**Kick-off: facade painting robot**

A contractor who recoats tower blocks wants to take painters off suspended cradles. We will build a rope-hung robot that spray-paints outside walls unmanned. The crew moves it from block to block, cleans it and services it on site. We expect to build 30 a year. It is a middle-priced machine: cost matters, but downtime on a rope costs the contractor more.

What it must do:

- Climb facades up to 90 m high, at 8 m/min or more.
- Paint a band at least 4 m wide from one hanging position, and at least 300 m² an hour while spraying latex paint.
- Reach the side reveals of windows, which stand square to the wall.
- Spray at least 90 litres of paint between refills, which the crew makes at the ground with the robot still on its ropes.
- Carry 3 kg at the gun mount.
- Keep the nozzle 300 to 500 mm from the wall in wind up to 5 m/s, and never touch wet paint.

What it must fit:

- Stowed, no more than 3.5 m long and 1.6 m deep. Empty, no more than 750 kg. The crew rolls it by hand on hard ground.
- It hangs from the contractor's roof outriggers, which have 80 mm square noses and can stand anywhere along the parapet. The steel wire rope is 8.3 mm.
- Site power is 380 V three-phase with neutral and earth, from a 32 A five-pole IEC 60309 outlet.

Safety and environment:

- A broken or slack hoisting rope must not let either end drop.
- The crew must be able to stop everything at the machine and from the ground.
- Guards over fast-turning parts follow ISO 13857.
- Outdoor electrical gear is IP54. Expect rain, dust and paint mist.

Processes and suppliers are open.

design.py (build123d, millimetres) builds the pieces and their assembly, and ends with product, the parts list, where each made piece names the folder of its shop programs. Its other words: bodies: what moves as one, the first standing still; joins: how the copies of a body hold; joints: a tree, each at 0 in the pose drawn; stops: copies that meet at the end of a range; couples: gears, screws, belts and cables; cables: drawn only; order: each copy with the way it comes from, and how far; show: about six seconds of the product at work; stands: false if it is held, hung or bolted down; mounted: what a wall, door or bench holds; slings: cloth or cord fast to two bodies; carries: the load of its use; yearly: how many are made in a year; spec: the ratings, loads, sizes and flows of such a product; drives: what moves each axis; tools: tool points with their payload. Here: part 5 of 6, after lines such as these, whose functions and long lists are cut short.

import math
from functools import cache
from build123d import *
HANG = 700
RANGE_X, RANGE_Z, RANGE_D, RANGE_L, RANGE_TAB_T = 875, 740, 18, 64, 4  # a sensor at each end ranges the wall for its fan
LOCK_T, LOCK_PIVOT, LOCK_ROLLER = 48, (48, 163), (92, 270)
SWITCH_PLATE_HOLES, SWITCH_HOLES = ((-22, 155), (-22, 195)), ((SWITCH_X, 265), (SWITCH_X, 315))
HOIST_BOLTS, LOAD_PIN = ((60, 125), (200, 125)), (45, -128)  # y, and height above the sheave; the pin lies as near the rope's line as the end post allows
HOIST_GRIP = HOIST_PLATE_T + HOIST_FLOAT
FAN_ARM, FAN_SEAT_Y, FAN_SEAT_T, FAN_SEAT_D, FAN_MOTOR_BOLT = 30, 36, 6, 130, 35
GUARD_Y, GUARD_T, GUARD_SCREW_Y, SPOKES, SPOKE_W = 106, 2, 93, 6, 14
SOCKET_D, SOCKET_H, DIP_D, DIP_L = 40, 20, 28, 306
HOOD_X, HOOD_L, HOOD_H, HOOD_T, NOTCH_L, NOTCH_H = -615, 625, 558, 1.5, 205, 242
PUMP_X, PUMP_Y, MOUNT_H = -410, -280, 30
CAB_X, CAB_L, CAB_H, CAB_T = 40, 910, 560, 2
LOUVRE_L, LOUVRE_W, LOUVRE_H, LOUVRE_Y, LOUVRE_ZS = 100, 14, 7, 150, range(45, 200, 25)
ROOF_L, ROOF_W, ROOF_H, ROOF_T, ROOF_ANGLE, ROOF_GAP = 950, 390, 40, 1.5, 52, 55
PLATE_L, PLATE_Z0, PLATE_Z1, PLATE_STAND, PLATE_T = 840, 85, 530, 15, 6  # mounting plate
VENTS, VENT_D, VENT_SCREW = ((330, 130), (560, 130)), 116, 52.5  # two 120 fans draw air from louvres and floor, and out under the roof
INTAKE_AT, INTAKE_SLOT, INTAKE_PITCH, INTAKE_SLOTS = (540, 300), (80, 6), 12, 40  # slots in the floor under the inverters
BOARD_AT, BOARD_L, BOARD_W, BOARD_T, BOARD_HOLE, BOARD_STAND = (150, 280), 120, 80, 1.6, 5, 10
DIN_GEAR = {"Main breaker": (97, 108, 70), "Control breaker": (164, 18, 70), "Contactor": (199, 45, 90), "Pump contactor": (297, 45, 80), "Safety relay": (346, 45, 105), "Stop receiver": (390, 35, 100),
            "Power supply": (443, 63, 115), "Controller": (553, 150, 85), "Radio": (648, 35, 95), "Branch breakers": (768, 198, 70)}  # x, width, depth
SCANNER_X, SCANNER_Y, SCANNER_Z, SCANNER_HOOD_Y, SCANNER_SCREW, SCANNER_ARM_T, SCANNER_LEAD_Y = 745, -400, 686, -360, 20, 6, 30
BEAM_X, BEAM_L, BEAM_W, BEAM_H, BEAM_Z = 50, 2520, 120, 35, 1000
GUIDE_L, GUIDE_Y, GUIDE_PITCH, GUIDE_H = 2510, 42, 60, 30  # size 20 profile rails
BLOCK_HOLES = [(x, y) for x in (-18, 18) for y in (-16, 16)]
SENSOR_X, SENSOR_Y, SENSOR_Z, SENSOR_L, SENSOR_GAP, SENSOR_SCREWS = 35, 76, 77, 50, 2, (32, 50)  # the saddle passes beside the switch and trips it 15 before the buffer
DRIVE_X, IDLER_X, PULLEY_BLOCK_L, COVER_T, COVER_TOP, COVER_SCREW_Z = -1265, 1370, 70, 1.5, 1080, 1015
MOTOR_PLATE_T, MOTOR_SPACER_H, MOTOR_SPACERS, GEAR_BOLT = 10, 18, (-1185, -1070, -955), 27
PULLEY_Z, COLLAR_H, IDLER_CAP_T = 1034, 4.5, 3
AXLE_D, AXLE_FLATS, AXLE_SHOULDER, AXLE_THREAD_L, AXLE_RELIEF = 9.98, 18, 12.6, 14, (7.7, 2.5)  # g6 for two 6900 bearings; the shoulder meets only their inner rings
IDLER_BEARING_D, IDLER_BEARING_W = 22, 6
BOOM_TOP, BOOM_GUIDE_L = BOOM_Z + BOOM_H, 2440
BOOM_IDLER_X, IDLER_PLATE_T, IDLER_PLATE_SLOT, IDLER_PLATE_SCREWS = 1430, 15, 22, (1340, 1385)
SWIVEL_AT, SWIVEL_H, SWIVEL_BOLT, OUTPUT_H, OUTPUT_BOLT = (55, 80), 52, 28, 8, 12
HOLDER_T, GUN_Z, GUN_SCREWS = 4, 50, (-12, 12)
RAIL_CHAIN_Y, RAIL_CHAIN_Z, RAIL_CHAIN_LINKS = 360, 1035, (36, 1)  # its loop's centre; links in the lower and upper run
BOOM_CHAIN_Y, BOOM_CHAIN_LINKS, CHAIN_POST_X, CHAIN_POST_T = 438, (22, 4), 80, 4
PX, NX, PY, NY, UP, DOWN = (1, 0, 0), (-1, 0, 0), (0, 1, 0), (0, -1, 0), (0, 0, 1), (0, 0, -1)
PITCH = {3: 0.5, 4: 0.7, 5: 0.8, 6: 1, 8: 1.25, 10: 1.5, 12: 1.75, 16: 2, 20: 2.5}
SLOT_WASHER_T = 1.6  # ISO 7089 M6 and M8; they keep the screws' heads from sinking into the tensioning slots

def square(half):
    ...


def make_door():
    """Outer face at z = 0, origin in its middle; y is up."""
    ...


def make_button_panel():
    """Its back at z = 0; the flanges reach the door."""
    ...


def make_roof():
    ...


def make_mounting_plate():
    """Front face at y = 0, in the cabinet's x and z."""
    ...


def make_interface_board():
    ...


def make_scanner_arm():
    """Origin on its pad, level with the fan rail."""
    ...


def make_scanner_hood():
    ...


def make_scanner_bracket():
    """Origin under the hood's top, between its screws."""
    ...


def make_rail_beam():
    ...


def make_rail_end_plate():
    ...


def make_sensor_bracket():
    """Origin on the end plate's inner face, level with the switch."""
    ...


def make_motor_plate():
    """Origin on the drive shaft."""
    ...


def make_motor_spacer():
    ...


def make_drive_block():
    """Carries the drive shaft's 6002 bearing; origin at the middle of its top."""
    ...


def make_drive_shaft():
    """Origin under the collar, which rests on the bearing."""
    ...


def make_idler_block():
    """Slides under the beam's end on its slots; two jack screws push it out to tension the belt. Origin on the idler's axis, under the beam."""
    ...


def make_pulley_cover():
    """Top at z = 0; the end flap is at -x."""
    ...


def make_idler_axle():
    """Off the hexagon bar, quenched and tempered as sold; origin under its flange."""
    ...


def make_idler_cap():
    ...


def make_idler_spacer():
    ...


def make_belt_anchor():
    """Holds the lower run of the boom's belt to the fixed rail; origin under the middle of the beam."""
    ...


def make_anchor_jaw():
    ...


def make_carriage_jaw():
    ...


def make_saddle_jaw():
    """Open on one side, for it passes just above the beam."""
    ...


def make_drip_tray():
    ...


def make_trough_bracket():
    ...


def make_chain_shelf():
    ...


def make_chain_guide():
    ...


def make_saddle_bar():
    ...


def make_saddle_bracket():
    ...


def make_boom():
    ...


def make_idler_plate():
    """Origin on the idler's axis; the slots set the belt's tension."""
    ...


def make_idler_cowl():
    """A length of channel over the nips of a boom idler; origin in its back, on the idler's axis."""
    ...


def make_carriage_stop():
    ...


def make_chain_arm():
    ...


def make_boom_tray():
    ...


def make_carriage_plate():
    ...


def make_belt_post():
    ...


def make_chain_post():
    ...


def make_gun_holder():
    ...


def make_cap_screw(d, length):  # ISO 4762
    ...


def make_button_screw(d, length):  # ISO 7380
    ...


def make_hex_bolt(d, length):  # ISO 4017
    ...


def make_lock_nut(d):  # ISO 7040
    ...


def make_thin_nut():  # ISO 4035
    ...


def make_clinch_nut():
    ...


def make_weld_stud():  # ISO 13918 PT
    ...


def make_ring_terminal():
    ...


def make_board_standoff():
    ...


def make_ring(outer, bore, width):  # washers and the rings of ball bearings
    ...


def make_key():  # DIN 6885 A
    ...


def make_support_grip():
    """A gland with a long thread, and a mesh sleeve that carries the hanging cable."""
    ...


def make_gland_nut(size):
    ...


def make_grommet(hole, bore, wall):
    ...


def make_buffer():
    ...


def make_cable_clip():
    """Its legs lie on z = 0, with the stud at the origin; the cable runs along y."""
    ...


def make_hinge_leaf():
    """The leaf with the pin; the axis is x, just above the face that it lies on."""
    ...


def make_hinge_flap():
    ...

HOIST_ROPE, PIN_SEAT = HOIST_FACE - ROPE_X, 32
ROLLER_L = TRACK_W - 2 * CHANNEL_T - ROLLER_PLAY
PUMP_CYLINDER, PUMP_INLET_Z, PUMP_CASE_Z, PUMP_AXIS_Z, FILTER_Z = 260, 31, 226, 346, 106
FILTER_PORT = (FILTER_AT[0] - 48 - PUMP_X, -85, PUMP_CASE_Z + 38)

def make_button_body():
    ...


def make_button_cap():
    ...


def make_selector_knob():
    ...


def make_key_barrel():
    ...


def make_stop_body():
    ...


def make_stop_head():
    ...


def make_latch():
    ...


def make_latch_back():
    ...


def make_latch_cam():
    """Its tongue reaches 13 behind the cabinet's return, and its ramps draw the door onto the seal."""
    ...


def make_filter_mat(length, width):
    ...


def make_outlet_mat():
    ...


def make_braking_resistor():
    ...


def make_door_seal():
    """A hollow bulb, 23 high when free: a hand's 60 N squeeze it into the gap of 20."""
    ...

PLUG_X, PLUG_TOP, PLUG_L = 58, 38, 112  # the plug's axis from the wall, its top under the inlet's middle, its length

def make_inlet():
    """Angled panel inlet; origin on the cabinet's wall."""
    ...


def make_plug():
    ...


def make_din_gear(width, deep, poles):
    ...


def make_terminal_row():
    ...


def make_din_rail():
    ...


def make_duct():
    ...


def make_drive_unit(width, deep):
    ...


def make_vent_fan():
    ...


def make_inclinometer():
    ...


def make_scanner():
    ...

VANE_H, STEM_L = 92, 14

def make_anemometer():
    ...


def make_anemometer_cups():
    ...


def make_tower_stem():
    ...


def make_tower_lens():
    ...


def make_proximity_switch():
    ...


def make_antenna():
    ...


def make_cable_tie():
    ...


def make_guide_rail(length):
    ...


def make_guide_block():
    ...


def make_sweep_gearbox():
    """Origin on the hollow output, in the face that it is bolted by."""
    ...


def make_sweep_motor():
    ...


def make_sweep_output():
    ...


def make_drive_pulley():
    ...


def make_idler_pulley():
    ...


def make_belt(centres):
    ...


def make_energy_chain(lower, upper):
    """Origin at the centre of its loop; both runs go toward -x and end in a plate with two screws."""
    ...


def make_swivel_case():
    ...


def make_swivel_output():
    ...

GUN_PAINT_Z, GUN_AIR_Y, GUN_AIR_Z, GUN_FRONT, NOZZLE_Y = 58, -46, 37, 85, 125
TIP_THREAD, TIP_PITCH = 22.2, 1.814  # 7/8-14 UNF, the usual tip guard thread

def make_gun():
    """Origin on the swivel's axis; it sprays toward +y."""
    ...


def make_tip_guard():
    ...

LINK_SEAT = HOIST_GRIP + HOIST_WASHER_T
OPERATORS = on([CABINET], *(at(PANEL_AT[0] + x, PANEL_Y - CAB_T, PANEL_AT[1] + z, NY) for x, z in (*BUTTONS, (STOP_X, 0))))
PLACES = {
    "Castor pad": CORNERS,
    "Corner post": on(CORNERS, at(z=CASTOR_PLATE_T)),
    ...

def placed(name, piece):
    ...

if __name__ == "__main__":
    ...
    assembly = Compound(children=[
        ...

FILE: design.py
        *placed("Vent fan", make_vent_fan()),  # Vent fan
        *placed("Vent screw", make_button_screw(4, 12)),  # Vent screw
        *placed("Louvre mat", make_filter_mat(LOUVRE_L + 24, 190)),  # Louvre mat
        *placed("Floor mat", make_filter_mat(INTAKE_SLOTS * INTAKE_PITCH + 20, INTAKE_SLOT[0] + 24)),  # Floor mat
        *placed("Outlet mat", make_outlet_mat()),  # Outlet mat
        *placed("Braking resistor", make_braking_resistor()),  # Braking resistor
        *placed("Resistor nut", make_clinch_nut()),  # Resistor nut
        *placed("Resistor screw", make_cap_screw(4, 8)),  # Resistor screw
        *placed("Resistor grommet", make_grommet(12, 5.2, CAB_T)),  # Resistor grommet
        *placed("Weld stud", make_weld_stud()),  # Weld stud
        *placed("Earth lug", make_ring_terminal()),  # Earth lug
        *placed("Wire eye", make_ring_terminal()),  # Wire eye
        *placed("Stud nut", make_lock_nut(6)),  # Stud nut
        *placed("Mounting plate", make_mounting_plate()),  # Mounting plate
        *placed("Plate screw", make_button_screw(6, 12)),  # Plate screw
        *placed("DIN rail", make_din_rail()),  # DIN rail
        *placed("DIN screw", make_button_screw(4, 6)),  # DIN screw
        *placed("DIN nut", make_clinch_nut()),  # DIN nut
        *placed("Terminal row", make_terminal_row()),  # Terminal row
        *placed("Main breaker", make_din_gear(*DIN_GEAR["Main breaker"][1:], 6)),  # Main breaker
        *placed("Control breaker", make_din_gear(*DIN_GEAR["Control breaker"][1:], 1)),  # Control breaker
        *placed("Contactor", make_din_gear(*DIN_GEAR["Contactor"][1:], 3)),  # Contactor
        *placed("Pump contactor", make_din_gear(*DIN_GEAR["Pump contactor"][1:], 3)),  # Pump contactor
        *placed("Safety relay", make_din_gear(*DIN_GEAR["Safety relay"][1:], 2)),  # Safety relay
        *placed("Stop receiver", make_din_gear(*DIN_GEAR["Stop receiver"][1:], 1)),  # Stop receiver
        *placed("Power supply", make_din_gear(*DIN_GEAR["Power supply"][1:], 2)),  # Power supply
        *placed("Controller", make_din_gear(*DIN_GEAR["Controller"][1:], 6)),  # Controller
        *placed("Radio", make_din_gear(*DIN_GEAR["Radio"][1:], 1)),  # Radio
        *placed("Branch breakers", make_din_gear(*DIN_GEAR["Branch breakers"][1:], 11)),  # Branch breakers
        *placed("Wiring duct", make_duct()),  # Wiring duct
        *placed("Hoist inverter", make_drive_unit(100, 150)),  # Hoist inverter
        *placed("Fan inverter", make_drive_unit(80, 135)),  # Fan inverter
        *placed("Servo drive", make_drive_unit(55, 170)),  # Servo drive
        *placed("Inclinometer", make_inclinometer()),  # Inclinometer
        *placed("Gear screw", make_cap_screw(4, 8)),  # Gear screw
        *placed("Board standoff", make_board_standoff()),  # Board standoff
        *placed("Interface board", make_interface_board()),  # Interface board
        *placed("Board screw", make_cap_screw(3, 6)),  # Board screw
        *placed("Antenna", make_antenna()),  # Antenna
        *placed("Antenna nut", make_gland_nut(16)),  # Antenna nut
        *placed("Inlet", make_inlet()),  # Inlet
        *placed("Plug", make_plug()),  # Plug
        *placed("Inlet screw", make_button_screw(5, 16)),  # Inlet screw
        *placed("Inlet nut", make_lock_nut(5)),  # Inlet nut
        *placed("Site plug", make_plug()),  # Site plug
        *placed("Supply gland", make_support_grip()),  # Supply gland
        *placed("Supply gland nut", make_gland_nut(32)),  # Supply gland nut
        *placed("Clip stud", make_weld_stud()),  # Clip stud
        *placed("Cable clip", make_cable_clip()),  # Cable clip
        *placed("Clip nut", make_lock_nut(6)),  # Clip nut
        *placed("Roof", make_roof()),  # Roof
        *placed("Roof screw", make_button_screw(6, 8)),  # Roof screw
        *placed("Anemometer", make_anemometer()),  # Anemometer
        *placed("Anemometer cups", make_anemometer_cups()),  # Anemometer cups
        *placed("Tower stem", make_tower_stem()),  # Tower stem
        *placed("Tower lens", make_tower_lens()),  # Tower lens
        *placed("Door", make_door()),  # Door
        *placed("Button panel", make_button_panel()),  # Button panel
        *placed("Door seal", make_door_seal()),  # Door seal
        *placed("Button body", make_button_body()),  # Button body
        *placed("Red cap", make_button_cap()),  # Red cap
        *placed("Yellow cap", make_button_cap()),  # Yellow cap
        *placed("Green cap", make_button_cap()),  # Green cap
        *placed("White cap", make_button_cap()),  # White cap
        *placed("Selector knob", make_selector_knob()),  # Selector knob
        *placed("Key barrel", make_key_barrel()),  # Key barrel
        *placed("Stop body", make_stop_body()),  # Stop body
        *placed("Stop head", make_stop_head()),  # Stop head
        *placed("Button nut", make_gland_nut(22)),  # Button nut
        *placed("Latch", make_latch()),  # Latch
        *placed("Latch back", make_latch_back()),  # Latch back
        *placed("Latch cam", make_latch_cam()),  # Latch cam
        *placed("Door hinge leaf", make_hinge_leaf()),  # Door hinge leaf
        *placed("Door hinge flap", make_hinge_flap()),  # Door hinge flap
        *placed("Hinge nut", make_clinch_nut()),  # Hinge nut
        *placed("Hinge screw", make_button_screw(4, 6)),  # Hinge screw
        *placed("Scanner arm", make_scanner_arm()),  # Scanner arm
        *placed("Scanner hood", make_scanner_hood()),  # Scanner hood
        *placed("Scanner bracket", make_scanner_bracket()),  # Scanner bracket
        *placed("Scanner grommet", make_grommet(12, 6.6, HOOD_T)),  # Scanner grommet
        *placed("Scanner", make_scanner()),  # Scanner
        *placed("Scanner screw", make_button_screw(5, 12)),  # Scanner screw
        *placed("Scanner arm screw", make_cap_screw(5, 12)),  # Scanner arm screw
        *placed("Cable tie", make_cable_tie()),  # Cable tie
        *placed("Drip tray", make_drip_tray()),  # Drip tray
        *placed("Trough bracket", make_trough_bracket()),  # Trough bracket
        *placed("Trough screw", make_button_screw(5, 10)),  # Trough screw
        *placed("Chain shelf", make_chain_shelf()),  # Chain shelf
        *placed("Shelf screw", make_button_screw(5, 10)),  # Shelf screw
        *placed("Chain guide", make_chain_guide()),  # Chain guide
        *placed("Chain guide screw", make_button_screw(5, 16)),  # Chain guide screw
        *placed("Rail beam", make_rail_beam()),  # Rail beam
        *placed("Beam screw", make_cap_screw(8, 45)),  # Beam screw
        *placed("Guide rail", make_guide_rail(GUIDE_L)),  # Guide rail
        *placed("Guide screw", make_cap_screw(5, 20)),  # Guide screw
        *placed("Saddle block", make_guide_block()),  # Saddle block
        *placed("Rail end plate", make_rail_end_plate()),  # Rail end plate
        *placed("End plate screw", make_cap_screw(6, 25)),  # End plate screw
        *placed("Rail buffer", make_buffer()),  # Rail buffer
        *placed("Sensor bracket", make_sensor_bracket()),  # Sensor bracket
        *placed("Sensor screw", make_button_screw(5, 12)),  # Sensor screw
        *placed("Proximity switch", make_proximity_switch()),  # Proximity switch
        *placed("Sensor nut", make_thin_nut()),  # Sensor nut
        *placed("Motor plate", make_motor_plate()),  # Motor plate
        *placed("Motor spacer", make_motor_spacer()),  # Motor spacer
        *placed("Motor plate screw", make_cap_screw(6, 40)),  # Motor plate screw
        *placed("Sweep gearbox", make_sweep_gearbox()),  # Sweep gearbox
        *placed("Sweep motor", make_sweep_motor()),  # Sweep motor
        *placed("Sweep output", make_sweep_output()),  # Sweep output
        *placed("Drive block", make_drive_block()),  # Drive block
        *placed("Gearbox screw", make_cap_screw(6, 70)),  # Gearbox screw
        *placed("Drive bearing outer", make_ring(32, 20.9, 9)),  # Drive bearing outer
        *placed("Drive bearing inner", make_ring(20.4, 15, 9)),  # Drive bearing inner
        *placed("Drive shaft", make_drive_shaft()),  # Drive shaft
        *placed("Key", make_key()),  # Key
        *placed("Drive pulley", make_drive_pulley()),  # Drive pulley
        *placed("Pulley washer", make_ring(20, 4.3, 1.5)),  # Pulley washer
        *placed("Pulley screw", make_cap_screw(4, 12)),  # Pulley screw
        *placed("Idler block", make_idler_block()),  # Idler block
        *placed("Tongue washer", make_ring(12, 6.4, SLOT_WASHER_T)),  # Tongue washer
        *placed("Tongue screw", make_cap_screw(6, 25)),  # Tongue screw
        *placed("Jack screw", make_hex_bolt(8, 90)),  # Jack screw
        *placed("Idler pulley", make_idler_pulley()),  # Idler pulley
        *placed("Idler bearing outer", make_ring(IDLER_BEARING_D, 14.3, IDLER_BEARING_W)),  # Idler bearing outer
        *placed("Idler bearing inner", make_ring(13.8, 10, IDLER_BEARING_W)),  # Idler bearing inner
        *placed("Idler spacer", make_idler_spacer()),  # Idler spacer
        *placed("Idler axle", make_idler_axle()),  # Idler axle
        *placed("Idler cap", make_idler_cap()),  # Idler cap
        *placed("Idler cap screw", make_cap_screw(5, 12)),  # Idler cap screw
        *placed("Rail belt", make_belt(IDLER_X - DRIVE_X)),  # Rail belt
        *placed("Pulley cover", make_pulley_cover()),  # Pulley cover
        *placed("Cover screw", make_button_screw(5, 10)),  # Cover screw
        *placed("Belt anchor", make_belt_anchor()),  # Belt anchor
        *placed("Anchor screw", make_cap_screw(6, 16)),  # Anchor screw
        *placed("Anchor jaw", make_anchor_jaw()),  # Anchor jaw
        *placed("Anchor jaw screw", make_cap_screw(5, 14)),  # Anchor jaw screw
        *placed("Saddle bar", make_saddle_bar()),  # Saddle bar
        *placed("Saddle screw", make_cap_screw(5, 30)),  # Saddle screw
        *placed("Saddle bracket", make_saddle_bracket()),  # Saddle bracket
        *placed("Saddle jaw", make_saddle_jaw()),  # Saddle jaw
        *placed("Saddle jaw screw", make_cap_screw(5, 12)),  # Saddle jaw screw
        *placed("Boom", make_boom()),  # Boom
        *placed("Wing screw", make_cap_screw(8, 20)),  # Wing screw
        *placed("Chain arm", make_chain_arm()),  # Chain arm
        *placed("Bracket screw", make_button_screw(6, 25)),  # Bracket screw
        *placed("Bracket nut", make_lock_nut(6)),  # Bracket nut
        *placed("Boom guide rail", make_guide_rail(BOOM_GUIDE_L)),  # Boom guide rail
        *placed("Boom guide screw", make_cap_screw(5, 20)),  # Boom guide screw
        *placed("Carriage block", make_guide_block()),  # Carriage block
        *placed("Idler plate", make_idler_plate()),  # Idler plate
        *placed("Idler plate washer", make_ring(16, 8.4, SLOT_WASHER_T)),  # Idler plate washer
        *placed("Idler plate screw", make_cap_screw(8, 30)),  # Idler plate screw
        *placed("Idler cowl", make_idler_cowl()),  # Idler cowl
        *placed("Cowl screw", make_button_screw(4, 8)),  # Cowl screw

        *placed("Boom belt", make_belt(2 * BOOM_IDLER_X)),  # Boom belt
        *placed("Carriage stop", make_carriage_stop()),  # Carriage stop
        *placed("Stop screw", make_cap_screw(6, 16)),  # Stop screw
        *placed("Carriage buffer", make_buffer()),  # Carriage buffer
        *placed("Boom tray", make_boom_tray()),  # Boom tray
        *placed("Boom tray screw", make_button_screw(5, 8)),  # Boom tray screw
        *placed("Carriage plate", make_carriage_plate()),  # Carriage plate
        *placed("Carriage washer", make_ring(10, 5.3, 1)),  # Carriage washer
        *placed("Carriage screw", make_cap_screw(5, 16)),  # Carriage screw
        *placed("Belt post", make_belt_post()),  # Belt post
        *placed("Carriage jaw", make_carriage_jaw()),  # Carriage jaw
        *placed("Belt post screw", make_cap_screw(5, 70)),  # Belt post screw
        *placed("Chain post", make_chain_post()),  # Chain post
        *placed("Chain post screw", make_button_screw(5, 12)),  # Chain post screw
        *placed("Rail chain", make_energy_chain(*RAIL_CHAIN_LINKS)),  # Rail chain
        *placed("Boom chain", make_energy_chain(*BOOM_CHAIN_LINKS)),  # Boom chain
        *placed("Chain screw", make_button_screw(5, 16)),  # Chain screw
        *placed("Chain nut", make_lock_nut(5)),  # Chain nut
        *placed("Swivel case", make_swivel_case()),  # Swivel case
        *placed("Swivel output", make_swivel_output()),  # Swivel output
        *placed("Swivel screw", make_cap_screw(5, 60)),  # Swivel screw
        *placed("Gun holder", make_gun_holder()),  # Gun holder
        *placed("Holder screw", make_cap_screw(4, 10)),  # Holder screw
        *placed("Gun", make_gun()),  # Gun
        *placed("Tip guard", make_tip_guard()),  # Tip guard
        *placed("Gun screw", make_cap_screw(6, 12)),  # Gun screw
    ])


# ---------------------------------------------------------------- materials, finishes and bought units
PINK_PAINT = "#f23fb0 paint"
PINK, PINK_SHEET = ("mild steel S235", PINK_PAINT), ("steel DC01", PINK_PAINT)
GALVANISED = ("mild steel S235", "zinc steel")
STAINLESS, STAINLESS_BAR = ("stainless steel 304", "stainless steel"), ("stainless steel 303", "stainless steel")
BRUSHED, STAINED, GREEN = ("stainless steel 304", "#7d7f80 steel"), ("stainless steel 304", "#6b5434 paint"), ("stainless steel 304", "#8fa35c paint")
ALUMINIUM, ALUMINIUM_SHEET, EXTRUSION = (("aluminium " + grade, "aluminium") for grade in ("6061-T6", "5052-H32", "6063-T6"))

CASTOR = "heavy swivel castor with brake, 125 x 37 PU, plate 100 x 85, 300 kg"
HOIST = "traction hoist 6.3 kN for 8.3 rope: brake motor 400 V 1.5 kW with encoder, worm and spur gearbox 93:1"
LOCK = "swing-arm safety lock 30 kN for 8.3 rope"
FAN = "axial fan 540 with external-rotor motor, 400 V 0.75 kW, 1400 rpm"
PAINT_PUMP = "airless piston pump 400 V 2.6 kW, 4 l/min, 227 bar, with filter, prime valve and pressure sensor"
LATCH = "flush quarter-turn cabinet latch 106 x 30, IP65"
CLAMP = "push toggle clamp 1.4 kN, stroke 20, with a spigot on its pressure pad"
GATE_LATCH = "weld-on spring pin 8, stroke 14, with rest position and pull loop"
MAT = "filter mat G3, 12 thick, on self-adhesive hook tape"
OPERATOR = "22 mm panel button, lamp or switch, 24 V, IP65"
E_STOP = "22 mm emergency stop button, 2 NC, IP65"
RAIL_GUIDE = "stainless profile rail guide size 20, 2510 long, with two ball carriages"
BOOM_GUIDE = "stainless profile rail guide size 20, 2440 long, with two ball carriages"
SERVO = "servo motor 230 V 750 W with absolute encoder and right-angle gearbox 5:1, hollow output 15"
SWIVEL_SERVO = "servo actuator 24 V 40 W, 6 N m, with gearbox, encoder and driver"


def thread(male, d, length, along, start, pitch):
    return {"male": male, "d": d, "pitch": pitch or PITCH[d], "from": list(start), "to": [s + length * a for s, a in zip(start, along)]}


def tapped(d, depth, along, start=(0, 0, 0), pitch=None):
    return thread(False, d, depth, along, start, pitch)


def stud(d, length, along=DOWN, start=(0, 0, 0), pitch=None):
    return thread(True, d, length, along, start, pitch)


def made(material, finish, *threads):
    return {"material": material, "finish": finish, **({"threads": list(threads)} if threads else {})}


def unit(name, grams, material, finish, *threads):
    return {"bought": name, "grams": grams, **made(material, finish, *threads)}


def standard(name, finish="stainless steel"):
    return {"bought": name, "finish": finish}


BLOCK_THREADS = [tapped(5, 6, DOWN, (x, y, GUIDE_H)) for x, y in BLOCK_HOLES]
WELD_STUD = unit("weld stud M6 x 12, ISO 13918 PT, A2", 2.3, "stainless steel 304", "stainless steel", stud(6, 10, UP, (0, 0, 2)))
PIECES = {
    "Castor pad": made(*PINK),
    "Corner post": made(*PINK),
    "Lower rail": made(*PINK),
    "Lower end rail": made(*PINK),
    "End post": made(*PINK),
    "Gate post": made(*PINK),
    "Gate rest": made(*PINK),
    "Buffer arm": made(*PINK),
    "Buffer plate": made(*PINK),
    "Range tab": made(*PINK),
    "Side rod": made(*PINK),
    "Fan rail": made(*PINK),
    "Fan plate": made(*PINK),
    "Hoist plate": made(*PINK),
    "Link boss": made(*PINK, tapped(10, LINK_SEAT, UP)),
    "Track rail": made(*PINK),
    "Tank stop": made(*PINK),
    "Guide bearer": made(*PINK),
    "Air tray": made(*PINK),
    "Tapped pad": made(*PINK),
    "Deck rail": made(*PINK),
    "Deck end rail": made(*PINK),
    "Long bearer": made(*PINK),
    "Cross bearer": made(*PINK),
    "Gusset": made(*PINK),
    "Upright": made(*PINK),
    "Upright cap": made(*PINK),
    "Fish plate": made(*PINK),
    "Tie bar": made(*PINK),
    "Head plate": made(*PINK),
    "Front brace": made(*PINK),
    "Rear brace": made(*PINK),
    "Supply lug": made(*PINK),
    "Rail base": made(*PINK),
    "Rail post": made(*PINK),
    "Rail pad": made(*PINK),
    "Gate bar": made(*PINK),
    "Gate plug": made(*PINK),
    "Gate latch": unit(GATE_LATCH, 42, "steel", PINK[1]),
    "Gate pin": unit(GATE_LATCH, 42, "stainless steel", "stainless steel"),
    "Wall buffer": unit("rubber buffer 50 x 45, M10", 135, "rubber", "light grey rubber", stud(10, 25)),
    "Range sensor": unit("ultrasonic range sensor M18 x 1, 24 V, 100 to 1500, 4-20 mA, IP67", 55, "brass", "chrome", stud(RANGE_D, RANGE_L, UP, pitch=1)),
    "Range nut": unit("lock nut M18 x 1", 8, "brass", "chrome", tapped(RANGE_D, 5, UP, pitch=1)),
    "Castor plate": unit(CASTOR, 304, "steel", "black paint"),
    "Castor fork": unit(CASTOR, 513, "steel", "black paint"),
    "Castor wheel": unit(CASTOR, 358, "PA6", "#c9c4b6 plastic"),
    "Castor pedal": unit(CASTOR, 70, "steel", "black paint"),
    "Castor bolt": standard("ISO4017 M8x20", "blackened steel"),
    "Castor nut": standard("ISO7040 M8", "blackened steel"),
    "Hoist case": unit(HOIST, 19000, "aluminium", "#77797c paint", *(tapped(10, 22, PX, (0, y, z)) for y, z in HOIST_BOLTS), tapped(16, 22, PX, (PIN_SEAT, *LOAD_PIN))),
    "Hoist motor": unit(HOIST, 18000, "steel", "black paint"),
    "Hoist sheave": unit(HOIST, 4500, "steel", "steel"),
    "Hoist sleeve": made(*STAINLESS_BAR),
    "Hoist washer": unit("large washer ISO 7093 M10", 12, "stainless steel", "stainless steel"),
    "Hoist bolt": standard("ISO4017 M10x25"),
    "Torque link": unit("tie rod with two ball ends, bore 10, 85 centres, 14 kN", 125, "stainless steel", "stainless steel"),
    "Link bolt": standard("ISO4017 M10x45"),
    "Load pin": unit("load pin sensor 20 mm, 10 kN, M16", 230, "stainless steel", "stainless steel", stud(16, 18, DOWN, (0, 0, -HOIST_GRIP - PIN_SEAT))),
    "Pin keeper": made(*STAINLESS),
    "Keeper screw": standard("ISO4762 M4x12"),
    "Guide sleeve": made(*STAINLESS_BAR),
    "Guide roller": made("acetal (POM)", "black plastic"),
    "Eye block": made("mild steel S235", "zinc steel"),
    "Eye bolt": unit("eye bolt DIN 580 M8", 50, "steel", "zinc steel", stud(8, 13)),
    "Lock body": unit(LOCK, 4000, "steel", "#5d6a6e paint", *(tapped(6, 12, (0, -s, 0), (x, s * LOCK_T / 2, z)) for s in (-1, 1) for x, z in SWITCH_PLATE_HOLES)),
    "Lock arm": unit(LOCK, 1100, "steel", "#6b787c paint"),
    "Head bolt": standard("ISO4017 M12x70", "blackened steel"),
    "Head nut": standard("ISO7040 M12", "blackened steel"),
    "Switch plate": made(*STAINLESS),
    "Switch plate screw": standard("ISO7380 M6x16"),
    "Limit switch": unit("roller lever limit switch, two steps: 1 NC, then 2 NC, IP67", 280, "zinc", "#a39683 paint"),
    "Switch screw": standard("ISO4762 M5x50"),
    "Outrigger nose": made(*GALVANISED),
    "Rope hanger": made(*GALVANISED),
    "Rope fork": unit("swaged fork terminal for 8.3 wire rope", 480, "steel", "zinc steel"),
    "Fork bolt": standard("ISO4017 M16x50"),
    "Fork nut": standard("ISO7040 M16"),
    "Stop disc": unit("upper limit stop disc 300, clamps on 8.3 rope", 2600, "steel", "zinc steel"),
    "Rope weight": unit("rope tension weight 8 kg", 8000, "cast iron", "dark grey paint"),
    "Fan drum": made(*STAINLESS),
    "Fan foot": made(*STAINLESS),
    "Fan arm": made(*STAINLESS),
    "Fan seat": made(*STAINLESS),
    "Fan rim": made(*STAINLESS),
    "Fan foot screw": standard("ISO7380 M8x16", "blackened steel"),
    "Fan stator": unit(FAN, 5500, "steel", "dark grey paint", *(tapped(6, 14, NY, (x, FAN_SEAT_Y, z)) for x, z in square(FAN_MOTOR_BOLT))),
    "Fan rotor": unit(FAN, 3500, "steel", "dark grey paint"),
    "Impeller": unit(FAN, 900, "aluminium", "aluminium"),
    "Fan motor screw": standard("ISO4762 M6x16"),
    "Fan grommet": unit("rubber grommet for a 16 hole in 6 plate", 2, "rubber", "black rubber"),
    "Fan plug": unit("rubber plug for a 16 hole in 6 plate", 3, "rubber", "black rubber"),
    "Guard star": made(*STAINLESS),
    "Guard spiral": made(*STAINLESS),
    "Guard nut": unit("self-clinching nut M4, hardened A286, for stainless sheet", 0.6, "stainless steel", "stainless steel", tapped(4, 2.9, DOWN, (0, 0, 2))),
    "Guard screw": standard("ISO7380 M4x8", "blackened steel"),
    "Roller": unit("conveyor roller 38 x 271, ball bearings, M8 female axle", 700, "steel", "zinc steel", tapped(8, 15, PX, (-ROLLER_L / 2, 0, 0)), tapped(8, 15, NX, (ROLLER_L / 2, 0, 0))),
    "Roller shim": unit("shim rings DIN 988 8 x 14, to suit", 0.8, "stainless steel", "stainless steel"),
    "Roller screw": standard("ISO7380 M8x16", "blackened steel"),
    "Long skid guide": made(*STAINLESS),
    "Short skid guide": made(*STAINLESS),
    "Skid guide screw": standard("ISO4762 M8x16"),
    "Tank shell": made(*STAINED),
    "Tank end": made(*STAINED),
    "Tank baffle": made(*STAINLESS),
    "Tank top": made(*STAINED),
    "Tank spout": made("stainless steel 304", "#8e2a26 paint"),
    "Tank socket": made("stainless steel 304", "stainless steel", tapped(24, SOCKET_H, UP, pitch=1.5)),
    "Dip tube": made(*STAINLESS),
    "Skid": made(*STAINED),
    "Chest handle": unit("weld-on chest handle 90", 140, "stainless steel 304", "chrome"),
    "Hatch stud": WELD_STUD,
    "Lid plate": made(*GREEN),
    "Hatch nut": standard("DIN315 M6"),
    "Lid": made(*GREEN),
    "Lid bumper": unit("self-adhesive rubber bumper 20 x 8", 3, "rubber", "black rubber"),
    "Lid hinge leaf": unit("weld-on butt hinge 40 x 40", 22, "stainless steel 304", "black paint"),
    "Lid hinge flap": unit("weld-on butt hinge 40 x 40", 14, "stainless steel 304", "black paint"),
    "Suction fitting": unit("adjustable elbow M24 x 1.5 with seal, and lever coupling crimped on a 19 hose", 420, "stainless steel", "stainless steel", stud(24, 14, pitch=1.5)),
    "Return fitting": unit("adjustable elbow M24 x 1.5 with seal, and lever coupling crimped on a 6 hose", 300, "stainless steel", "stainless steel", stud(24, 14, pitch=1.5)),
    "Suction strainer": unit("suction strainer 70, 16 mesh, with spring clip for a 28 tube", 70, "stainless steel", "stainless steel"),
    "Drain plug": unit("screw plug M24 x 1.5 with captive seal", 62, "stainless steel", "stainless steel", stud(24, 14, pitch=1.5)),
    "Level sensor": unit("ultrasonic level sensor M24 x 1.5, 24 V, 4-20 mA and switch output", 70, "PBT", "black plastic", stud(24, 20, pitch=1.5)),
    "Stop sleeve": made(*STAINLESS_BAR),
    "Tank bolt": standard("ISO4017 M10x90"),
    "Tank nut": standard("ISO7040 M10"),
    "Toggle clamp": unit(CLAMP, 390, "steel", "#e08a1e paint"),
    "Clamp plunger": unit(CLAMP, 170, "steel", "zinc steel"),
    "Clamp screw": standard("ISO4762 M5x10"),
    "Pump tray": made(*PINK),
    "Tray screw": standard("ISO7380 M8x16"),
    "Deck screw": standard("ISO7380 M8x12"),
    "Rubber mount": unit("rubber mount 40 x 30, two M8 studs", 80, "rubber", "black rubber", stud(8, 18), stud(8, 18, UP, (0, 0, MOUNT_H))),
    "Mount nut": standard("ISO7040 M8"),
    "Pump drive": unit(PAINT_PUMP, 36000, "aluminium", "#1c3a8c paint", tapped(48, 32, UP, (PUMP_CYLINDER, 0, PUMP_CASE_Z), 2), tapped(16, 20, PY, FILTER_PORT)),
    "Pump cylinder": unit(PAINT_PUMP, 3000, "stainless steel", "stainless steel", stud(48, 30, UP, (0, 0, PUMP_CASE_Z), 2)),
    "Pump filter": unit(PAINT_PUMP, 2500, "stainless steel", "stainless steel", stud(16, 18, PY, (-48, 45, FILTER_PORT[2]))),
    "Pump nut": standard("ISO7040 M8"),
    "Compressor": unit("oil-free air compressor 230 V 200 W, IP54, with check valve and pressure switch 5.5 to 7 bar", 5500, "aluminium", "dark grey paint"),
    "Air receiver": unit("air receiver 2 l, 11 bar, with foot, safety valve and drain", 1700, "steel", "dark grey paint"),
    "Compressor screw": standard("ISO4762 M6x10"),
    "Air valve": unit("3/2 solenoid valve G1/8, 24 V 3 W, IP65", 130, "aluminium", "black paint"),
    "Valve screw": standard("ISO4762 M4x10"),
    "Hood front": made(*BRUSHED),
    "Hood back": made(*BRUSHED),
    "Hood stay": made(*STAINLESS_BAR),
    "Stay screw": standard("ISO7380 M6x8"),
    "Pull frame": unit("recessed pull handle 170 x 66", 100, "stainless steel", "stainless steel"),
    "Pull pocket": unit("recessed pull handle 170 x 66", 28, "ABS", "black plastic"),
    "Pull screw": standard("TAPPING 4.2x9.5"),
    "Hood screw": standard("ISO7380 M6x8"),
    "Cabinet shell": made(*PINK_SHEET),
    "Louvre wall": made(*PINK_SHEET),
    "Cabinet floor": made(*PINK_SHEET),
    "Cabinet top": made(*PINK_SHEET),
    "Vent collar": made(*PINK),
    "Small gland": unit("cable gland M16 x 1.5, IP68", 8, "PA6", "black plastic", stud(16, 9, pitch=1.5)),
    "Small gland nut": unit("lock nut M16 x 1.5", 1.2, "PA6", "black plastic", tapped(16, 5, UP, pitch=1.5)),
    "Large gland": unit("cable gland M25 x 1.5, IP68", 20, "PA6", "black plastic", stud(25, 9, pitch=1.5)),
    "Large gland nut": unit("lock nut M25 x 1.5", 1.8, "PA6", "black plastic", tapped(25, 5, UP, pitch=1.5)),
    "Plate standoff": unit("hexagon standoff M6 x 15, female", 7, "steel", "zinc steel", tapped(6, PLATE_STAND, UP)),
    "Roof standoff": unit("hexagon standoff M6 x 55, female", 50, "steel", "zinc steel", tapped(6, 15, UP), tapped(6, 15, DOWN, (0, 0, ROOF_GAP))),
    "Standoff screw": standard("ISO7380 M6x8"),
    "Vent fan": unit("cooling fan 120 x 38, 24 V 6 W", 250, "PBT", "black plastic", *(tapped(4, 12, UP, (x, y, 0)) for x, y in square(VENT_SCREW))),
    "Vent screw": standard("ISO7380 M4x12"),
    "Louvre mat": unit(MAT, 8, "felt", "white plastic"),
    "Floor mat": unit(MAT, 17, "felt", "white plastic"),
    "Outlet mat": unit(MAT, 5, "felt", "white plastic"),
    "Braking resistor": unit("braking resistor 250 ohm 500 W, IP65, with thermal switch", 1100, "aluminium", "aluminium"),
    "Resistor nut": standard("CLINCH M4"),
    "Resistor screw": standard("ISO4762 M4x8"),
    "Resistor grommet": unit("silicone sealing grommet for a 12 hole in 2 sheet", 1, "silicone", "black rubber"),
    "Weld stud": WELD_STUD,
    "Earth lug": unit("insulated earth lug for an M6 stud, 6 mm2", 2.1, "copper", "yellow plastic"),
    "Wire eye": unit("swaged eye M6 for 3 wire rope", 4, "stainless steel", "stainless steel"),
    "Stud nut": standard("ISO7040 M6"),
    "Mounting plate": made(*ALUMINIUM_SHEET),
    "Plate screw": standard("ISO7380 M6x12"),
    "DIN rail": unit("top-hat rail EN 60715 35 x 7.5, 840 long", 305, "steel", "zinc steel"),
    "DIN screw": standard("ISO7380 M4x6"),
    "DIN nut": standard("CLINCH M4"),
    "Terminal row": unit("row of 80 two-tier rail terminals 6 mm2 with earth terminals and end stops, rail clip", 1700, "PA6", "grey plastic"),
    "Main breaker": unit("isolating breaker 4-pole 32 A with type B residual-current trip, rail clip", 750, "PA6", "white plastic"),
    "Control breaker": unit("circuit breaker 1-pole 6 A, rail clip", 115, "PA6", "white plastic"),
    "Contactor": unit("contactor 3-pole 32 A with mirror contact, 24 V coil, rail clip", 450, "PA6", "dark grey plastic"),
    "Pump contactor": unit("contactor 3-pole 9 A, 24 V coil, rail clip", 360, "PA6", "dark grey plastic"),
    "Safety relay": unit("two-channel safety relay 24 V, rail clip", 300, "PA6", "yellow plastic"),
    "Stop receiver": unit("radio emergency stop receiver 24 V 3 W, PL d, paired with its hand-held transmitter, rail clip", 250, "PA6", "yellow plastic"),
    "Power supply": unit("power supply 230 V to 24 V 10 A, rail clip", 900, "aluminium", "aluminium"),
    "Controller": unit("programmable motion controller 24 V 15 W, with analogue inputs, rail clip", 900, "ABS", "dark grey plastic"),
    "Radio": unit("wireless access point 24 V 5 W, rail clip", 350, "aluminium", "blue paint"),
    "Branch breakers": unit("branch circuit breakers, three 3-pole and two 1-pole, 6 to 16 A, rail clip", 1250, "PA6", "white plastic"),
    "Wiring duct": unit("wiring duct 30 x 60", 350, "PVC", "grey plastic"),
    "Hoist inverter": unit("vector inverter 400 V 2.2 kW 5.5 A with brake output, braking chopper and encoder input", 2000, "ABS", "dark grey plastic"),
    "Fan inverter": unit("inverter 400 V 0.75 kW 2.3 A", 1300, "ABS", "dark grey plastic"),
    "Servo drive": unit("servo drive 230 V 750 W, 14 A peak, safe torque off", 1400, "ABS", "black plastic"),
    "Inclinometer": unit("two-axis inclinometer with gyro, 24 V", 160, "aluminium", "black paint"),
    "Gear screw": standard("ISO4762 M4x8"),
    "Board standoff": unit("hexagon standoff M3 x 10, male and female", 2, "brass", "brass", stud(3, 6), tapped(3, 6, DOWN, (0, 0, BOARD_STAND))),
    "Interface board": made("FR4", "green"),
    "Board screw": standard("ISO4762 M3x6"),
    "Antenna": unit("dome antenna 2.4 GHz, M16 x 1.5, IP67, with seal and coaxial lead", 70, "ABS", "black plastic", stud(16, STEM_L, pitch=1.5)),
    "Antenna nut": unit("lock nut M16 x 1.5", 1.2, "PA6", "black plastic", tapped(16, 5, UP, pitch=1.5)),
    "Inlet": unit("angled panel inlet IEC 60309 32 A 400 V, five poles, IP67", 260, "PA6", "white plastic", stud(56, 14, DOWN, (PLUG_X, 0, -PLUG_TOP), 4)),
    "Plug": unit("connector IEC 60309 32 A 400 V, five poles, IP67, with locking ring", 260, "PA6", "#b01c22 plastic", tapped(56, 16, DOWN, pitch=4)),
    "Inlet screw": standard("ISO7380 M5x16"),
    "Inlet nut": standard("ISO7040 M5"),
    "Site plug": unit("plug IEC 60309 32 A 400 V, five poles", 260, "PA6", "#b01c22 plastic"),
    "Supply gland": unit("cable gland M32 x 1.5, long thread, with mesh support grip 2 kN", 230, "brass", "blackened steel", stud(32, 15, pitch=1.5)),
    "Supply gland nut": unit("lock nut M32 x 1.5", 16, "brass", "chrome", tapped(32, 5, UP, pitch=1.5)),
    "Clip stud": WELD_STUD,
    "Cable clip": unit("P-clip 22, band 15 wide, rubber-lined, M6", 18, "stainless steel", "stainless steel"),
    "Clip nut": standard("ISO7040 M6"),
    "Roof": made(*PINK_SHEET),
    "Roof screw": standard("ISO7380 M6x8"),
    "Anemometer": unit("cup anemometer 24 V, pulse output", 260, "aluminium", "black paint", stud(16, STEM_L, pitch=1.5)),
    "Anemometer cups": unit("cup anemometer 24 V, pulse output", 70, "aluminium", "stainless steel"),
    "Tower stem": unit("three-colour signal tower 24 V 3 W with buzzer", 180, "aluminium", "chrome", stud(16, STEM_L, pitch=1.5)),
    "Tower lens": unit("three-colour signal tower 24 V 3 W with buzzer", 60, "PC", "#d8f2e4 plastic"),
    "Door": made(*PINK_SHEET),
    "Button panel": made(*PINK_SHEET),
    "Door seal": unit("self-adhesive hollow EPDM bulb seal 13 x 23, 40 N/m", 150, "foam", "black rubber"),
    "Button body": unit(OPERATOR, 35, "PA6", "chrome", stud(22, 14, pitch=1.5)),
    "Red cap": unit(OPERATOR, 3, "PC", "red plastic"),
    "Yellow cap": unit(OPERATOR, 3, "PC", "yellow plastic"),
    "Green cap": unit(OPERATOR, 3, "PC", "#1f8a66 plastic"),
    "White cap": unit(OPERATOR, 3, "PC", "white plastic"),
    "Selector knob": unit(OPERATOR, 4, "PC", "black plastic"),
    "Key barrel": unit(OPERATOR, 20, "zinc", "chrome"),
    "Stop body": unit(E_STOP, 42, "PA6", "yellow plastic", stud(22, 14, pitch=1.5)),
    "Stop head": unit(E_STOP, 14, "PA6", "red plastic"),
    "Button nut": unit("panel nut M22 x 1.5", 1.5, "PA6", "grey plastic", tapped(22, 5, UP, pitch=1.5)),
    "Latch": unit(LATCH, 150, "zinc", "black paint"),
    "Latch back": unit(LATCH, 95, "zinc", "zinc steel"),
    "Latch cam": unit(LATCH, 28, "steel", "zinc steel"),
    "Door hinge leaf": unit("butt hinge 40 x 40", 22, "steel", PINK[1]),
    "Door hinge flap": unit("butt hinge 40 x 40", 14, "steel", PINK[1]),
    "Hinge nut": standard("CLINCH M4"),
    "Hinge screw": standard("ISO7380 M4x6"),
    "Scanner arm": made(*STAINLESS),
    "Scanner hood": made(*STAINLESS),
    "Scanner bracket": made(*STAINLESS),
    "Scanner grommet": unit("rubber grommet for a 12 hole in 1.5 sheet", 1, "rubber", "black rubber"),
    "Scanner": unit("laser obstacle scanner 24 V 4 W, 270 degrees, IP67", 200, "ABS", "black plastic", *(tapped(5, 11, DOWN, (s * SCANNER_SCREW, 0, 0)) for s in (-1, 1))),
    "Scanner screw": standard("ISO7380 M5x12"),
    "Scanner arm screw": standard("ISO4762 M5x12"),
    "Cable tie": unit("cable tie 4.8 x 160", 0.9, "PA6", "white plastic"),
    "Drip tray": made(*ALUMINIUM_SHEET),
    "Trough bracket": made(*ALUMINIUM),
    "Trough screw": standard("ISO7380 M5x10"),
    "Chain shelf": made(*STAINLESS),
    "Shelf screw": standard("ISO7380 M5x10"),
    "Chain guide": made(*ALUMINIUM),
    "Chain guide screw": standard("ISO7380 M5x16"),
    "Rail beam": made(*EXTRUSION),
    "Beam screw": standard("ISO4762 M8x45"),
    "Guide rail": unit(RAIL_GUIDE, 5550, "stainless steel 420", "ground steel"),
    "Guide screw": standard("ISO4762 M5x20"),
    "Saddle block": unit(RAIL_GUIDE, 300, "stainless steel 420", "ground steel", *BLOCK_THREADS),
    "Rail end plate": made(*ALUMINIUM),
    "End plate screw": standard("ISO4762 M6x25"),
    "Rail buffer": unit("rubber buffer 20 x 20, M6", 14, "rubber", "black rubber", stud(6, 10)),
    "Sensor bracket": made(*STAINLESS),
    "Sensor screw": standard("ISO7380 M5x12"),
    "Proximity switch": unit("inductive proximity switch M12 x 1, 24 V, 4 mm on all metals", 30, "brass", "chrome", stud(12, SENSOR_L, UP, pitch=1)),
    "Sensor nut": standard("ISO4035 M12x1"),
    "Motor plate": made(*ALUMINIUM),
    "Motor spacer": made(*ALUMINIUM),
    "Motor plate screw": standard("ISO4762 M6x40"),
    "Sweep gearbox": unit(SERVO, 3600, "steel", "black paint", *(tapped(6, 14, DOWN, (x, y, 0)) for x, y in square(GEAR_BOLT))),
    "Sweep motor": unit(SERVO, 2800, "steel", "black paint"),
    "Sweep output": unit(SERVO, 420, "steel", "steel"),
    "Drive block": made(*ALUMINIUM),
    "Gearbox screw": standard("ISO4762 M6x70"),
    "Drive bearing outer": standard("BEARING 6002", "steel"),
    "Drive bearing inner": standard("BEARING 6002", "steel"),
    "Drive shaft": made("stainless steel 303", "stainless steel"),
    "Key": unit("parallel key DIN 6885 A 5 x 5 x 22", 4, "steel", "steel"),
    "Drive pulley": unit("timing pulley HTD 5M, 20 teeth, 25 belt, bore 14, keyway", 45, "aluminium", "aluminium"),
    "Pulley washer": unit("shaft end washer 4.3 x 20 x 1.5", 3.5, "steel", "zinc steel"),
    "Pulley screw": standard("ISO4762 M4x12"),
    "Idler block": made(*ALUMINIUM, tapped(10, AXLE_THREAD_L + 3, DOWN, (0, 0, PULLEY_Z - COLLAR_H - BEAM_Z))),
    "Tongue washer": standard("ISO7089 M6"),
    "Tongue screw": standard("ISO4762 M6x25"),
    "Jack screw": standard("ISO4017 M8x90"),
    "Idler pulley": unit("timing idler pulley HTD 5M, 20 teeth, 25 belt, seats 22", 30, "aluminium", "aluminium"),
    "Idler bearing outer": standard("BEARING 6900", "steel"),
    "Idler bearing inner": standard("BEARING 6900", "steel"),
    "Idler spacer": made(*STAINLESS_BAR),
    "Idler axle": made("alloy steel 42CrMo4", "zinc steel", stud(10, AXLE_THREAD_L - AXLE_RELIEF[1], DOWN, (0, 0, -AXLE_RELIEF[1]))),
    "Idler cap": made(*STAINLESS_BAR),
    "Idler cap screw": standard("ISO4762 M5x12"),
    "Rail belt": {**unit("timing belt HTD 5M, 25 wide, steel cords, open, 5370 long", 480, "rubber", "black rubber"), "flexible": True},
    "Pulley cover": made(*ALUMINIUM_SHEET),
    "Cover screw": standard("ISO7380 M5x10"),
    "Belt anchor": made(*STAINLESS),
    "Anchor screw": standard("ISO4762 M6x16"),
    "Anchor jaw": made(*ALUMINIUM),
    "Anchor jaw screw": standard("ISO4762 M5x14"),
    "Saddle bar": made(*ALUMINIUM),
    "Saddle screw": standard("ISO4762 M5x30"),
    "Saddle bracket": made(*STAINLESS),
    "Saddle jaw": made(*ALUMINIUM),
    "Saddle jaw screw": standard("ISO4762 M5x12"),
    "Boom": made(*EXTRUSION),
    "Wing screw": standard("ISO4762 M8x20"),
    "Chain arm": made(*STAINLESS),
    "Bracket screw": standard("ISO7380 M6x25"),
    "Bracket nut": standard("ISO7040 M6"),
    "Boom guide rail": unit(BOOM_GUIDE, 5400, "stainless steel 420", "ground steel"),
    "Boom guide screw": standard("ISO4762 M5x20"),
    "Carriage block": unit(BOOM_GUIDE, 300, "stainless steel 420", "ground steel", *BLOCK_THREADS),
    "Idler plate": made(*ALUMINIUM, tapped(10, IDLER_PLATE_T, DOWN)),
    "Idler plate washer": standard("ISO7089 M8"),
    "Idler plate screw": standard("ISO4762 M8x30"),
    "Idler cowl": made(*EXTRUSION),
    "Cowl screw": standard("ISO7380 M4x8"),
    "Boom belt": {**unit("timing belt HTD 5M, 25 wide, steel cords, open, 5820 long", 520, "rubber", "black rubber"), "flexible": True},
    "Carriage stop": made(*STAINLESS),
    "Stop screw": standard("ISO4762 M6x16"),
    "Carriage buffer": unit("rubber buffer 20 x 20, M6", 14, "rubber", "black rubber", stud(6, 10)),
    "Boom tray": made("steel DC01", "dark grey paint"),
    "Boom tray screw": standard("ISO7380 M5x8"),
    "Carriage plate": made(*ALUMINIUM),
    "Carriage washer": standard("ISO7089 M5"),
    "Carriage screw": standard("ISO4762 M5x16"),
    "Belt post": made(*ALUMINIUM),
    "Carriage jaw": made(*ALUMINIUM),
    "Belt post screw": standard("ISO4762 M5x70"),
    "Chain post": made(*STAINLESS),
    "Chain post screw": standard("ISO7380 M5x12"),
    "Rail chain": unit("energy chain 25 x 50, R95, 42 links, ends with strain-relief combs", 1500, "PA6", "black plastic"),
    "Boom chain": unit("energy chain 25 x 50, R95, 31 links, ends with strain-relief combs", 1100, "PA6", "black plastic"),
    "Chain screw": standard("ISO7380 M5x16"),
    "Chain nut": standard("ISO7040 M5"),
    "Swivel case": unit(SWIVEL_SERVO, 650, "aluminium", "black paint"),
    "Swivel output": unit(SWIVEL_SERVO, 220, "steel", "steel", *(tapped(4, 7, DOWN, (x, y, OUTPUT_H)) for x, y in square(OUTPUT_BOLT))),
    "Swivel screw": standard("ISO4762 M5x60"),
    "Gun holder": made(*STAINLESS),
    "Holder screw": standard("ISO4762 M4x10"),
    "Gun": unit("automatic airless spray gun 250 bar, opened by air and shut by its spring, with live swivel inlet", 1100, "stainless steel", "stainless steel", *(tapped(6, 12, NX, (32 - HOLDER_T, y, 0)) for y in GUN_SCREWS), stud(TIP_THREAD, 12, PY, (0, GUN_FRONT, 0), TIP_PITCH)),
    "Tip guard": unit("airless tip 517 in its guard, 7/8-14", 50, "acetal (POM)", "light grey plastic", tapped(TIP_THREAD, 14, PY, (0, GUN_FRONT, 0), TIP_PITCH)),
    "Gun screw": standard("ISO4762 M6x12"),
}
for name, piece in PIECES.items():
    if "bought" not in piece:
        piece["folder"] = name.lower().replace(" ", "_")


# ---------------------------------------------------------------- bodies and joins
def copies(*names):
    """Every copy of the pieces named; a name that ends in a number is one copy."""
    return [c for n in names for c in ([f"{n}-{k + 1}" for k in range(len(PLACES[n]))] if n in PLACES else [n])]


def alike(count):
    return [(k + 1, k + 1) for k in range(count)]


def between(first, last):
    names = list(PLACES)
    return names[names.index(first):names.index(last) + 1]


def idler_ring(k):
    return [f"Idler pulley-{k}", f"Idler bearing outer-{2 * k - 1}", f"Idler bearing outer-{2 * k}"]


def idler_core(k):
    return [*(f"{n}-{k}" for n in ("Idler axle", "Idler spacer", "Idler cap", "Idler cap screw")), f"Idler bearing inner-{2 * k - 1}", f"Idler bearing inner-{2 * k}"]


def on_stud(k):
    return [f"Weld stud-{k}", copies("Earth lug", "Wire eye")[k - 1], f"Stud nut-{k}"]


def chain_fixings(*ks):
    return [f"Chain {part}-{k}" for part in ("screw", "nut") for k in ks]


DOOR_SIDE, WALL_SIDE = (1, 2, 5, 6), (3, 4, 7, 8)  # the hinges' screws and nuts


BODIES = {
    "rig": copies(*between("Outrigger nose", "Fork nut"), "Site plug"),
    "boom": copies("Saddle block", *between("Saddle bar", "Boom guide screw"), *between("Idler plate", "Boom tray screw"), "Boom chain", *chain_fixings(3, 4, 5, 6), *idler_core(2), *idler_core(3)),
    "carriage": copies("Carriage block", *between("Carriage plate", "Chain post screw"), *chain_fixings(7, 8), "Swivel case", "Swivel screw", "Air valve", "Valve screw"),
    "gun": copies("Swivel output", *between("Gun holder", "Gun screw")),
    "drive pulley": copies("Sweep output", *between("Drive bearing inner", "Pulley screw")),
    "cups": copies("Anemometer cups"),
    "door": copies(*between("Door", "Latch back"), "Door hinge flap", *(f"Hinge {part}-{k}" for part in ("screw", "nut") for k in DOOR_SIDE), *on_stud(3), *on_stud(10)),
    "tank": copies(*between("Tank shell", "Hatch nut"), "Lid hinge leaf", *between("Suction fitting", "Tank nut"), *on_stud(8)),
    "lid": copies("Lid", "Lid bumper", "Lid hinge flap"),
    "tank clamp": copies("Clamp plunger"),
    **{f"gate {k}": [f"Gate bar-{k}", f"Gate plug-{2 * k - 1}", f"Gate plug-{2 * k}"] for k in (1, 2)},
    **{f"gate pin {k}": [f"Gate pin-{k}"] for k in (1, 2, 3, 4)},
    **{f"latch {k}": [f"Latch cam-{k}"] for k in (1, 2)},
    **{f"idler {k}": idler_ring(k) for k in (1, 2, 3)},
    **{f"disc {k}": [f"Stop disc-{k}"] for k in (1, 2)},
    **{f"weight {k}": [f"Rope weight-{k}"] for k in (1, 2)},
    **{f"sheave {k}": [f"Hoist sheave-{k}"] for k in (1, 2)},
    **{f"fan {k}": [f"Fan rotor-{k}", f"Impeller-{k}"] for k in (1, 2)},
    **{f"lock arm {k}": [f"Lock arm-{k}"] for k in (1, 2)},
    **{f"castor {k}": [f"Castor fork-{k}", f"Castor pedal-{k}"] for k in (1, 2, 3, 4)},
    **{f"wheel {k}": [f"Castor wheel-{k}"] for k in (1, 2, 3, 4)},
}
BODIES["frame"] = [c for c in copies(*PLACES) if not any(c in body for body in BODIES.values())]

WELDS = {  # two pieces, and the pairs of their copies that meet in a seam
    ("Castor pad", "Corner post"): alike(4),
    ("Corner post", "Lower rail"): [(1, 1), (2, 1), (3, 2), (4, 2)],
    ("Corner post", "Lower end rail"): [(1, 1), (2, 2), (3, 1), (4, 2)],
    ("Corner post", "Fan rail"): alike(2),
    ("Corner post", "Deck rail"): [(1, 1), (2, 1), (3, 2), (4, 2)],
    ("Corner post", "Deck end rail"): [(1, 1), (2, 2), (3, 1), (4, 2)],
    ("Corner post", "Gusset"): [(1, 1), (1, 5), (2, 2), (2, 6), (3, 3), (3, 7), (4, 4), (4, 8)],
    ("Corner post", "Range tab"): [(3, 1), (4, 2)],
    ("Lower rail", "Lower end rail"): [(1, 1), (1, 2), (2, 1), (2, 2)],
    ("Lower rail", "Gate post"): [(1, 1), (1, 2), (2, 3), (2, 4)],
    ("Lower rail", "Track rail"): [(1, 1), (1, 2), (1, 3), (1, 4), (2, 1), (2, 2), (2, 3), (2, 4)],
    ("Lower rail", "Gusset"): [(1, 1), (1, 2), (2, 3), (2, 4)],
    ("Lower end rail", "End post"): [(1, 1), (1, 2), (1, 3), (2, 4), (2, 5), (2, 6)],
    ("End post", "Fan rail"): [(1, 1), (6, 2)],
    ("End post", "Deck end rail"): [(1, 1), (2, 1), (3, 1), (4, 2), (5, 2), (6, 2)],
    ("End post", "Hoist plate"): [(2, 1), (3, 1), (5, 2), (6, 2)],
    ("End post", "Fish plate"): [(2, 1), (5, 2)],
    ("Hoist plate", "Link boss"): alike(2),
    ("Gate post", "Side rod"): [(1, 1), (2, 2), (3, 1), (4, 2)],
    ("Gate post", "Deck rail"): [(1, 1), (2, 1), (3, 2), (4, 2)],
    ("Gate post", "Gate rest"): alike(4),
    ("Gate post", "Gate latch"): alike(4),
    ("Gate post", "Buffer arm"): [(3, 1), (4, 2)],
    ("Buffer arm", "Buffer plate"): alike(2),
    ("Fan rail", "Fan plate"): alike(2),
    ("Track rail", "Tank stop"): [(1, 1), (2, 1), (3, 2), (4, 2)],
    ("Track rail", "Tapped pad"): [(3, 1)],
    ("Track rail", "Guide bearer"): [(rail, k + 1) for rail in (3, 4) for k in range(3)],
    ("Track rail", "Air tray"): [(2, 1), (3, 1)],
    ("Fan rail", "Tapped pad"): [(2, 2)],
    ("Deck rail", "Deck end rail"): [(1, 1), (1, 2), (2, 1), (2, 2)],
    ("Deck rail", "Cross bearer"): [(1, 1), (1, 2), (1, 3), (1, 4), (2, 5), (2, 6), (2, 7)],
    ("Deck rail", "Gusset"): [(1, 5), (1, 6), (2, 7), (2, 8)],
    ("Deck rail", "Front brace"): [(1, 1)],
    ("Deck rail", "Rail base"): [(2, 1)],
    ("Deck end rail", "Long bearer"): [(1, 1), (1, 2), (2, 1), (2, 2)],
    ("Deck end rail", "Upright"): alike(2),
    ("Deck end rail", "Fish plate"): alike(2),
    ("Deck end rail", "Front brace"): [(1, 1)],
    ("Deck end rail", "Rail base"): [(1, 1), (2, 1)],
    ("Deck end rail", "Rear brace"): [(2, 1)],
    ("Long bearer", "Cross bearer"): [(1, 1), (1, 2), (1, 3), (1, 4), (2, 5), (2, 6), (2, 7)],
    ("Long bearer", "Supply lug"): [(2, 1)],
    ("Cross bearer", "Rail base"): [(5, 1), (6, 1), (7, 1)],
    ("Upright", "Fish plate"): alike(2),
    ("Upright", "Upright cap"): alike(2),
    ("Upright", "Head plate"): [(1, 1), (1, 2), (2, 3), (2, 4)],
    ("Tie bar", "Head plate"): [(1, k + 1) for k in range(4)],
    ("Head plate", "Front brace"): [(1, 1)],
    ("Head plate", "Rear brace"): [(3, 1)],
    ("Rail base", "Rail post"): [(1, k + 1) for k in range(8)],
    ("Rail post", "Rail pad"): alike(8),
    ("Gate bar", "Gate plug"): [(1, 1), (1, 2), (2, 3), (2, 4)],
    ("Outrigger nose", "Rope hanger"): alike(2),
    ("Fan drum", "Fan foot"): alike(2),
    ("Fan drum", "Fan rim"): [(1, 1), (1, 2), (2, 3), (2, 4)],
    ("Fan foot", "Fan arm"): alike(2),
    ("Fan arm", "Fan seat"): alike(2),
    ("Guard star", "Guard spiral"): alike(4),
    ("Tank shell", "Tank end"): [(1, 1), (1, 2)],
    ("Tank shell", "Tank baffle"): [(1, 1)],
    ("Tank shell", "Tank top"): [(1, 1)],
    ("Tank shell", "Tank spout"): [(1, 1)],
    ("Tank shell", "Skid"): [(1, 1), (1, 2)],
    ("Tank shell", "Chest handle"): [(1, 1), (1, 2)],
    ("Tank shell", "Tank socket"): [(1, 4)],
    ("Tank end", "Tank top"): [(1, 1), (2, 1)],
    ("Tank top", "Tank socket"): [(1, k + 1) for k in range(3)],
    ("Hatch stud", "Tank top"): [(k + 1, 1) for k in range(4)],
    ("Tank socket", "Dip tube"): [(1, 1)],
    ("Lid plate", "Lid hinge leaf"): [(1, 1), (1, 2)],
    ("Lid", "Lid hinge flap"): [(1, 1), (1, 2)],
    ("Hood front", "Hood back"): [(1, 1)],
    ("Cabinet shell", "Louvre wall"): [(1, 1)],
    ("Cabinet shell", "Cabinet floor"): [(1, 1)],
    ("Cabinet shell", "Cabinet top"): [(1, 1)],
    ("Louvre wall", "Cabinet floor"): [(1, 1)],
    ("Louvre wall", "Cabinet top"): [(1, 1)],
    ("Cabinet top", "Vent collar"): [(1, 1), (1, 2)],
    ("Door", "Button panel"): [(1, 1)],
    ("Weld stud", "Cabinet floor"): [(1, 1)],
    ("Weld stud", "Louvre wall"): [(2, 1)],
    ("Weld stud", "Door"): [(3, 1), (10, 1)],
    ("Weld stud", "Long bearer"): [(4, 1), (5, 1), (7, 1)],
    ("Weld stud", "Pump tray"): [(6, 1)],
    ("Weld stud", "Tank top"): [(8, 1)],
    ("Weld stud", "Cabinet top"): [(9, 1)],
    ("Clip stud", "Deck end rail"): [(1, 2)],
    ("Clip stud", "Long bearer"): [(2, 1)],
}
CAPS = [(f"Button body-{OPERATORS.index(p) + 1}", c) for name in between("Red cap", "Key barrel") for c, p in zip(copies(name), PLACES[name])]
JOINS = [
    *([f"{a}-{i}", f"{b}-{j}", "weld"] for (a, b), pairs in WELDS.items() for i, j in pairs),
    ["Drive bearing inner-1", "Drive shaft-1", "press"], ["Drive bearing outer-1", "Drive block-1", "press"],
    *([idler_ring(k)[0], ring, "press"] for k in (1, 2, 3) for ring in idler_ring(k)[1:]),
    ["Suction strainer-1", "Dip tube-1", "clamp"],
    ["Terminal row-1", "DIN rail-1", "clamp"], *([c, "DIN rail-2", "clamp"] for c in copies(*DIN_GEAR)),
    *([c, f"Guard star-{k // SPOKES + 1}", "press"] for k, c in enumerate(copies("Guard nut"))), *([c, "Cabinet top-1", "press"] for c in copies("Resistor nut")),
    *([c, "Cabinet floor-1", "press"] for c in copies("DIN nut")),
    *([f"Hinge nut-{k}", sheet, "press"] for sheet, ks in (("Door-1", DOOR_SIDE), ("Louvre wall-1", WALL_SIDE)) for k in ks),
    ["Door seal-1", "Door-1", "glue"], ["Lid bumper-1", "Lid-1", "glue"],
    ["Louvre mat-1", "Louvre wall-1", "glue"], ["Floor mat-1", "Cabinet floor-1", "glue"], *([c, "Cabinet top-1", "glue"] for c in copies("Outlet mat")),  # only the hook tape is glued, and the mats pull off it
    *([c, "Deck rail-1", "tie"] for c in copies("Cable tie")),
    *([f"Castor pedal-{k}", f"Castor fork-{k}", "stake"] for k in (1, 2, 3, 4)),  # the pedal rocks on its rivet
    *([body, cap, "snap"] for body, cap in CAPS),  # caps and knobs move in their bodies as sold
]
# Screws without a lock nut are set with medium threadlocker, the rail beam is shimmed straight on its pads, and cut edges are deburred; none of it is drawn


# ---------------------------------------------------------------- joints
def point(place):
    """Where a place or a point of the machine lies above the ground."""
    x, y, z = place.position if isinstance(place, Location) else place
    return [round(x, 2), round(y, 2), round(z + HANG, 2)]


def turn_of(place, way=UP):
    return [round(v, 4) + 0.0 for v in (place * Pos(way)).position - place.position]


def hinge(name, carrier, place, way=UP, **words):
    return {"name": name, "type": "hinge", "on": carrier, "moves": name, "at": point(place), "axis": turn_of(place, way), **words}


def slide(name, carrier, place, way=PX, **words):
    return {**hinge(name, carrier, place, way, **words), "type": "slide"}


HEADROOM = 950  # the controller's upper end; 130 higher the limit switches meet the stop discs
DOOR_SWING, LID_SWING = 99, 180  # until the hood; with the tank drawn out, the lid folds right back on its bumper
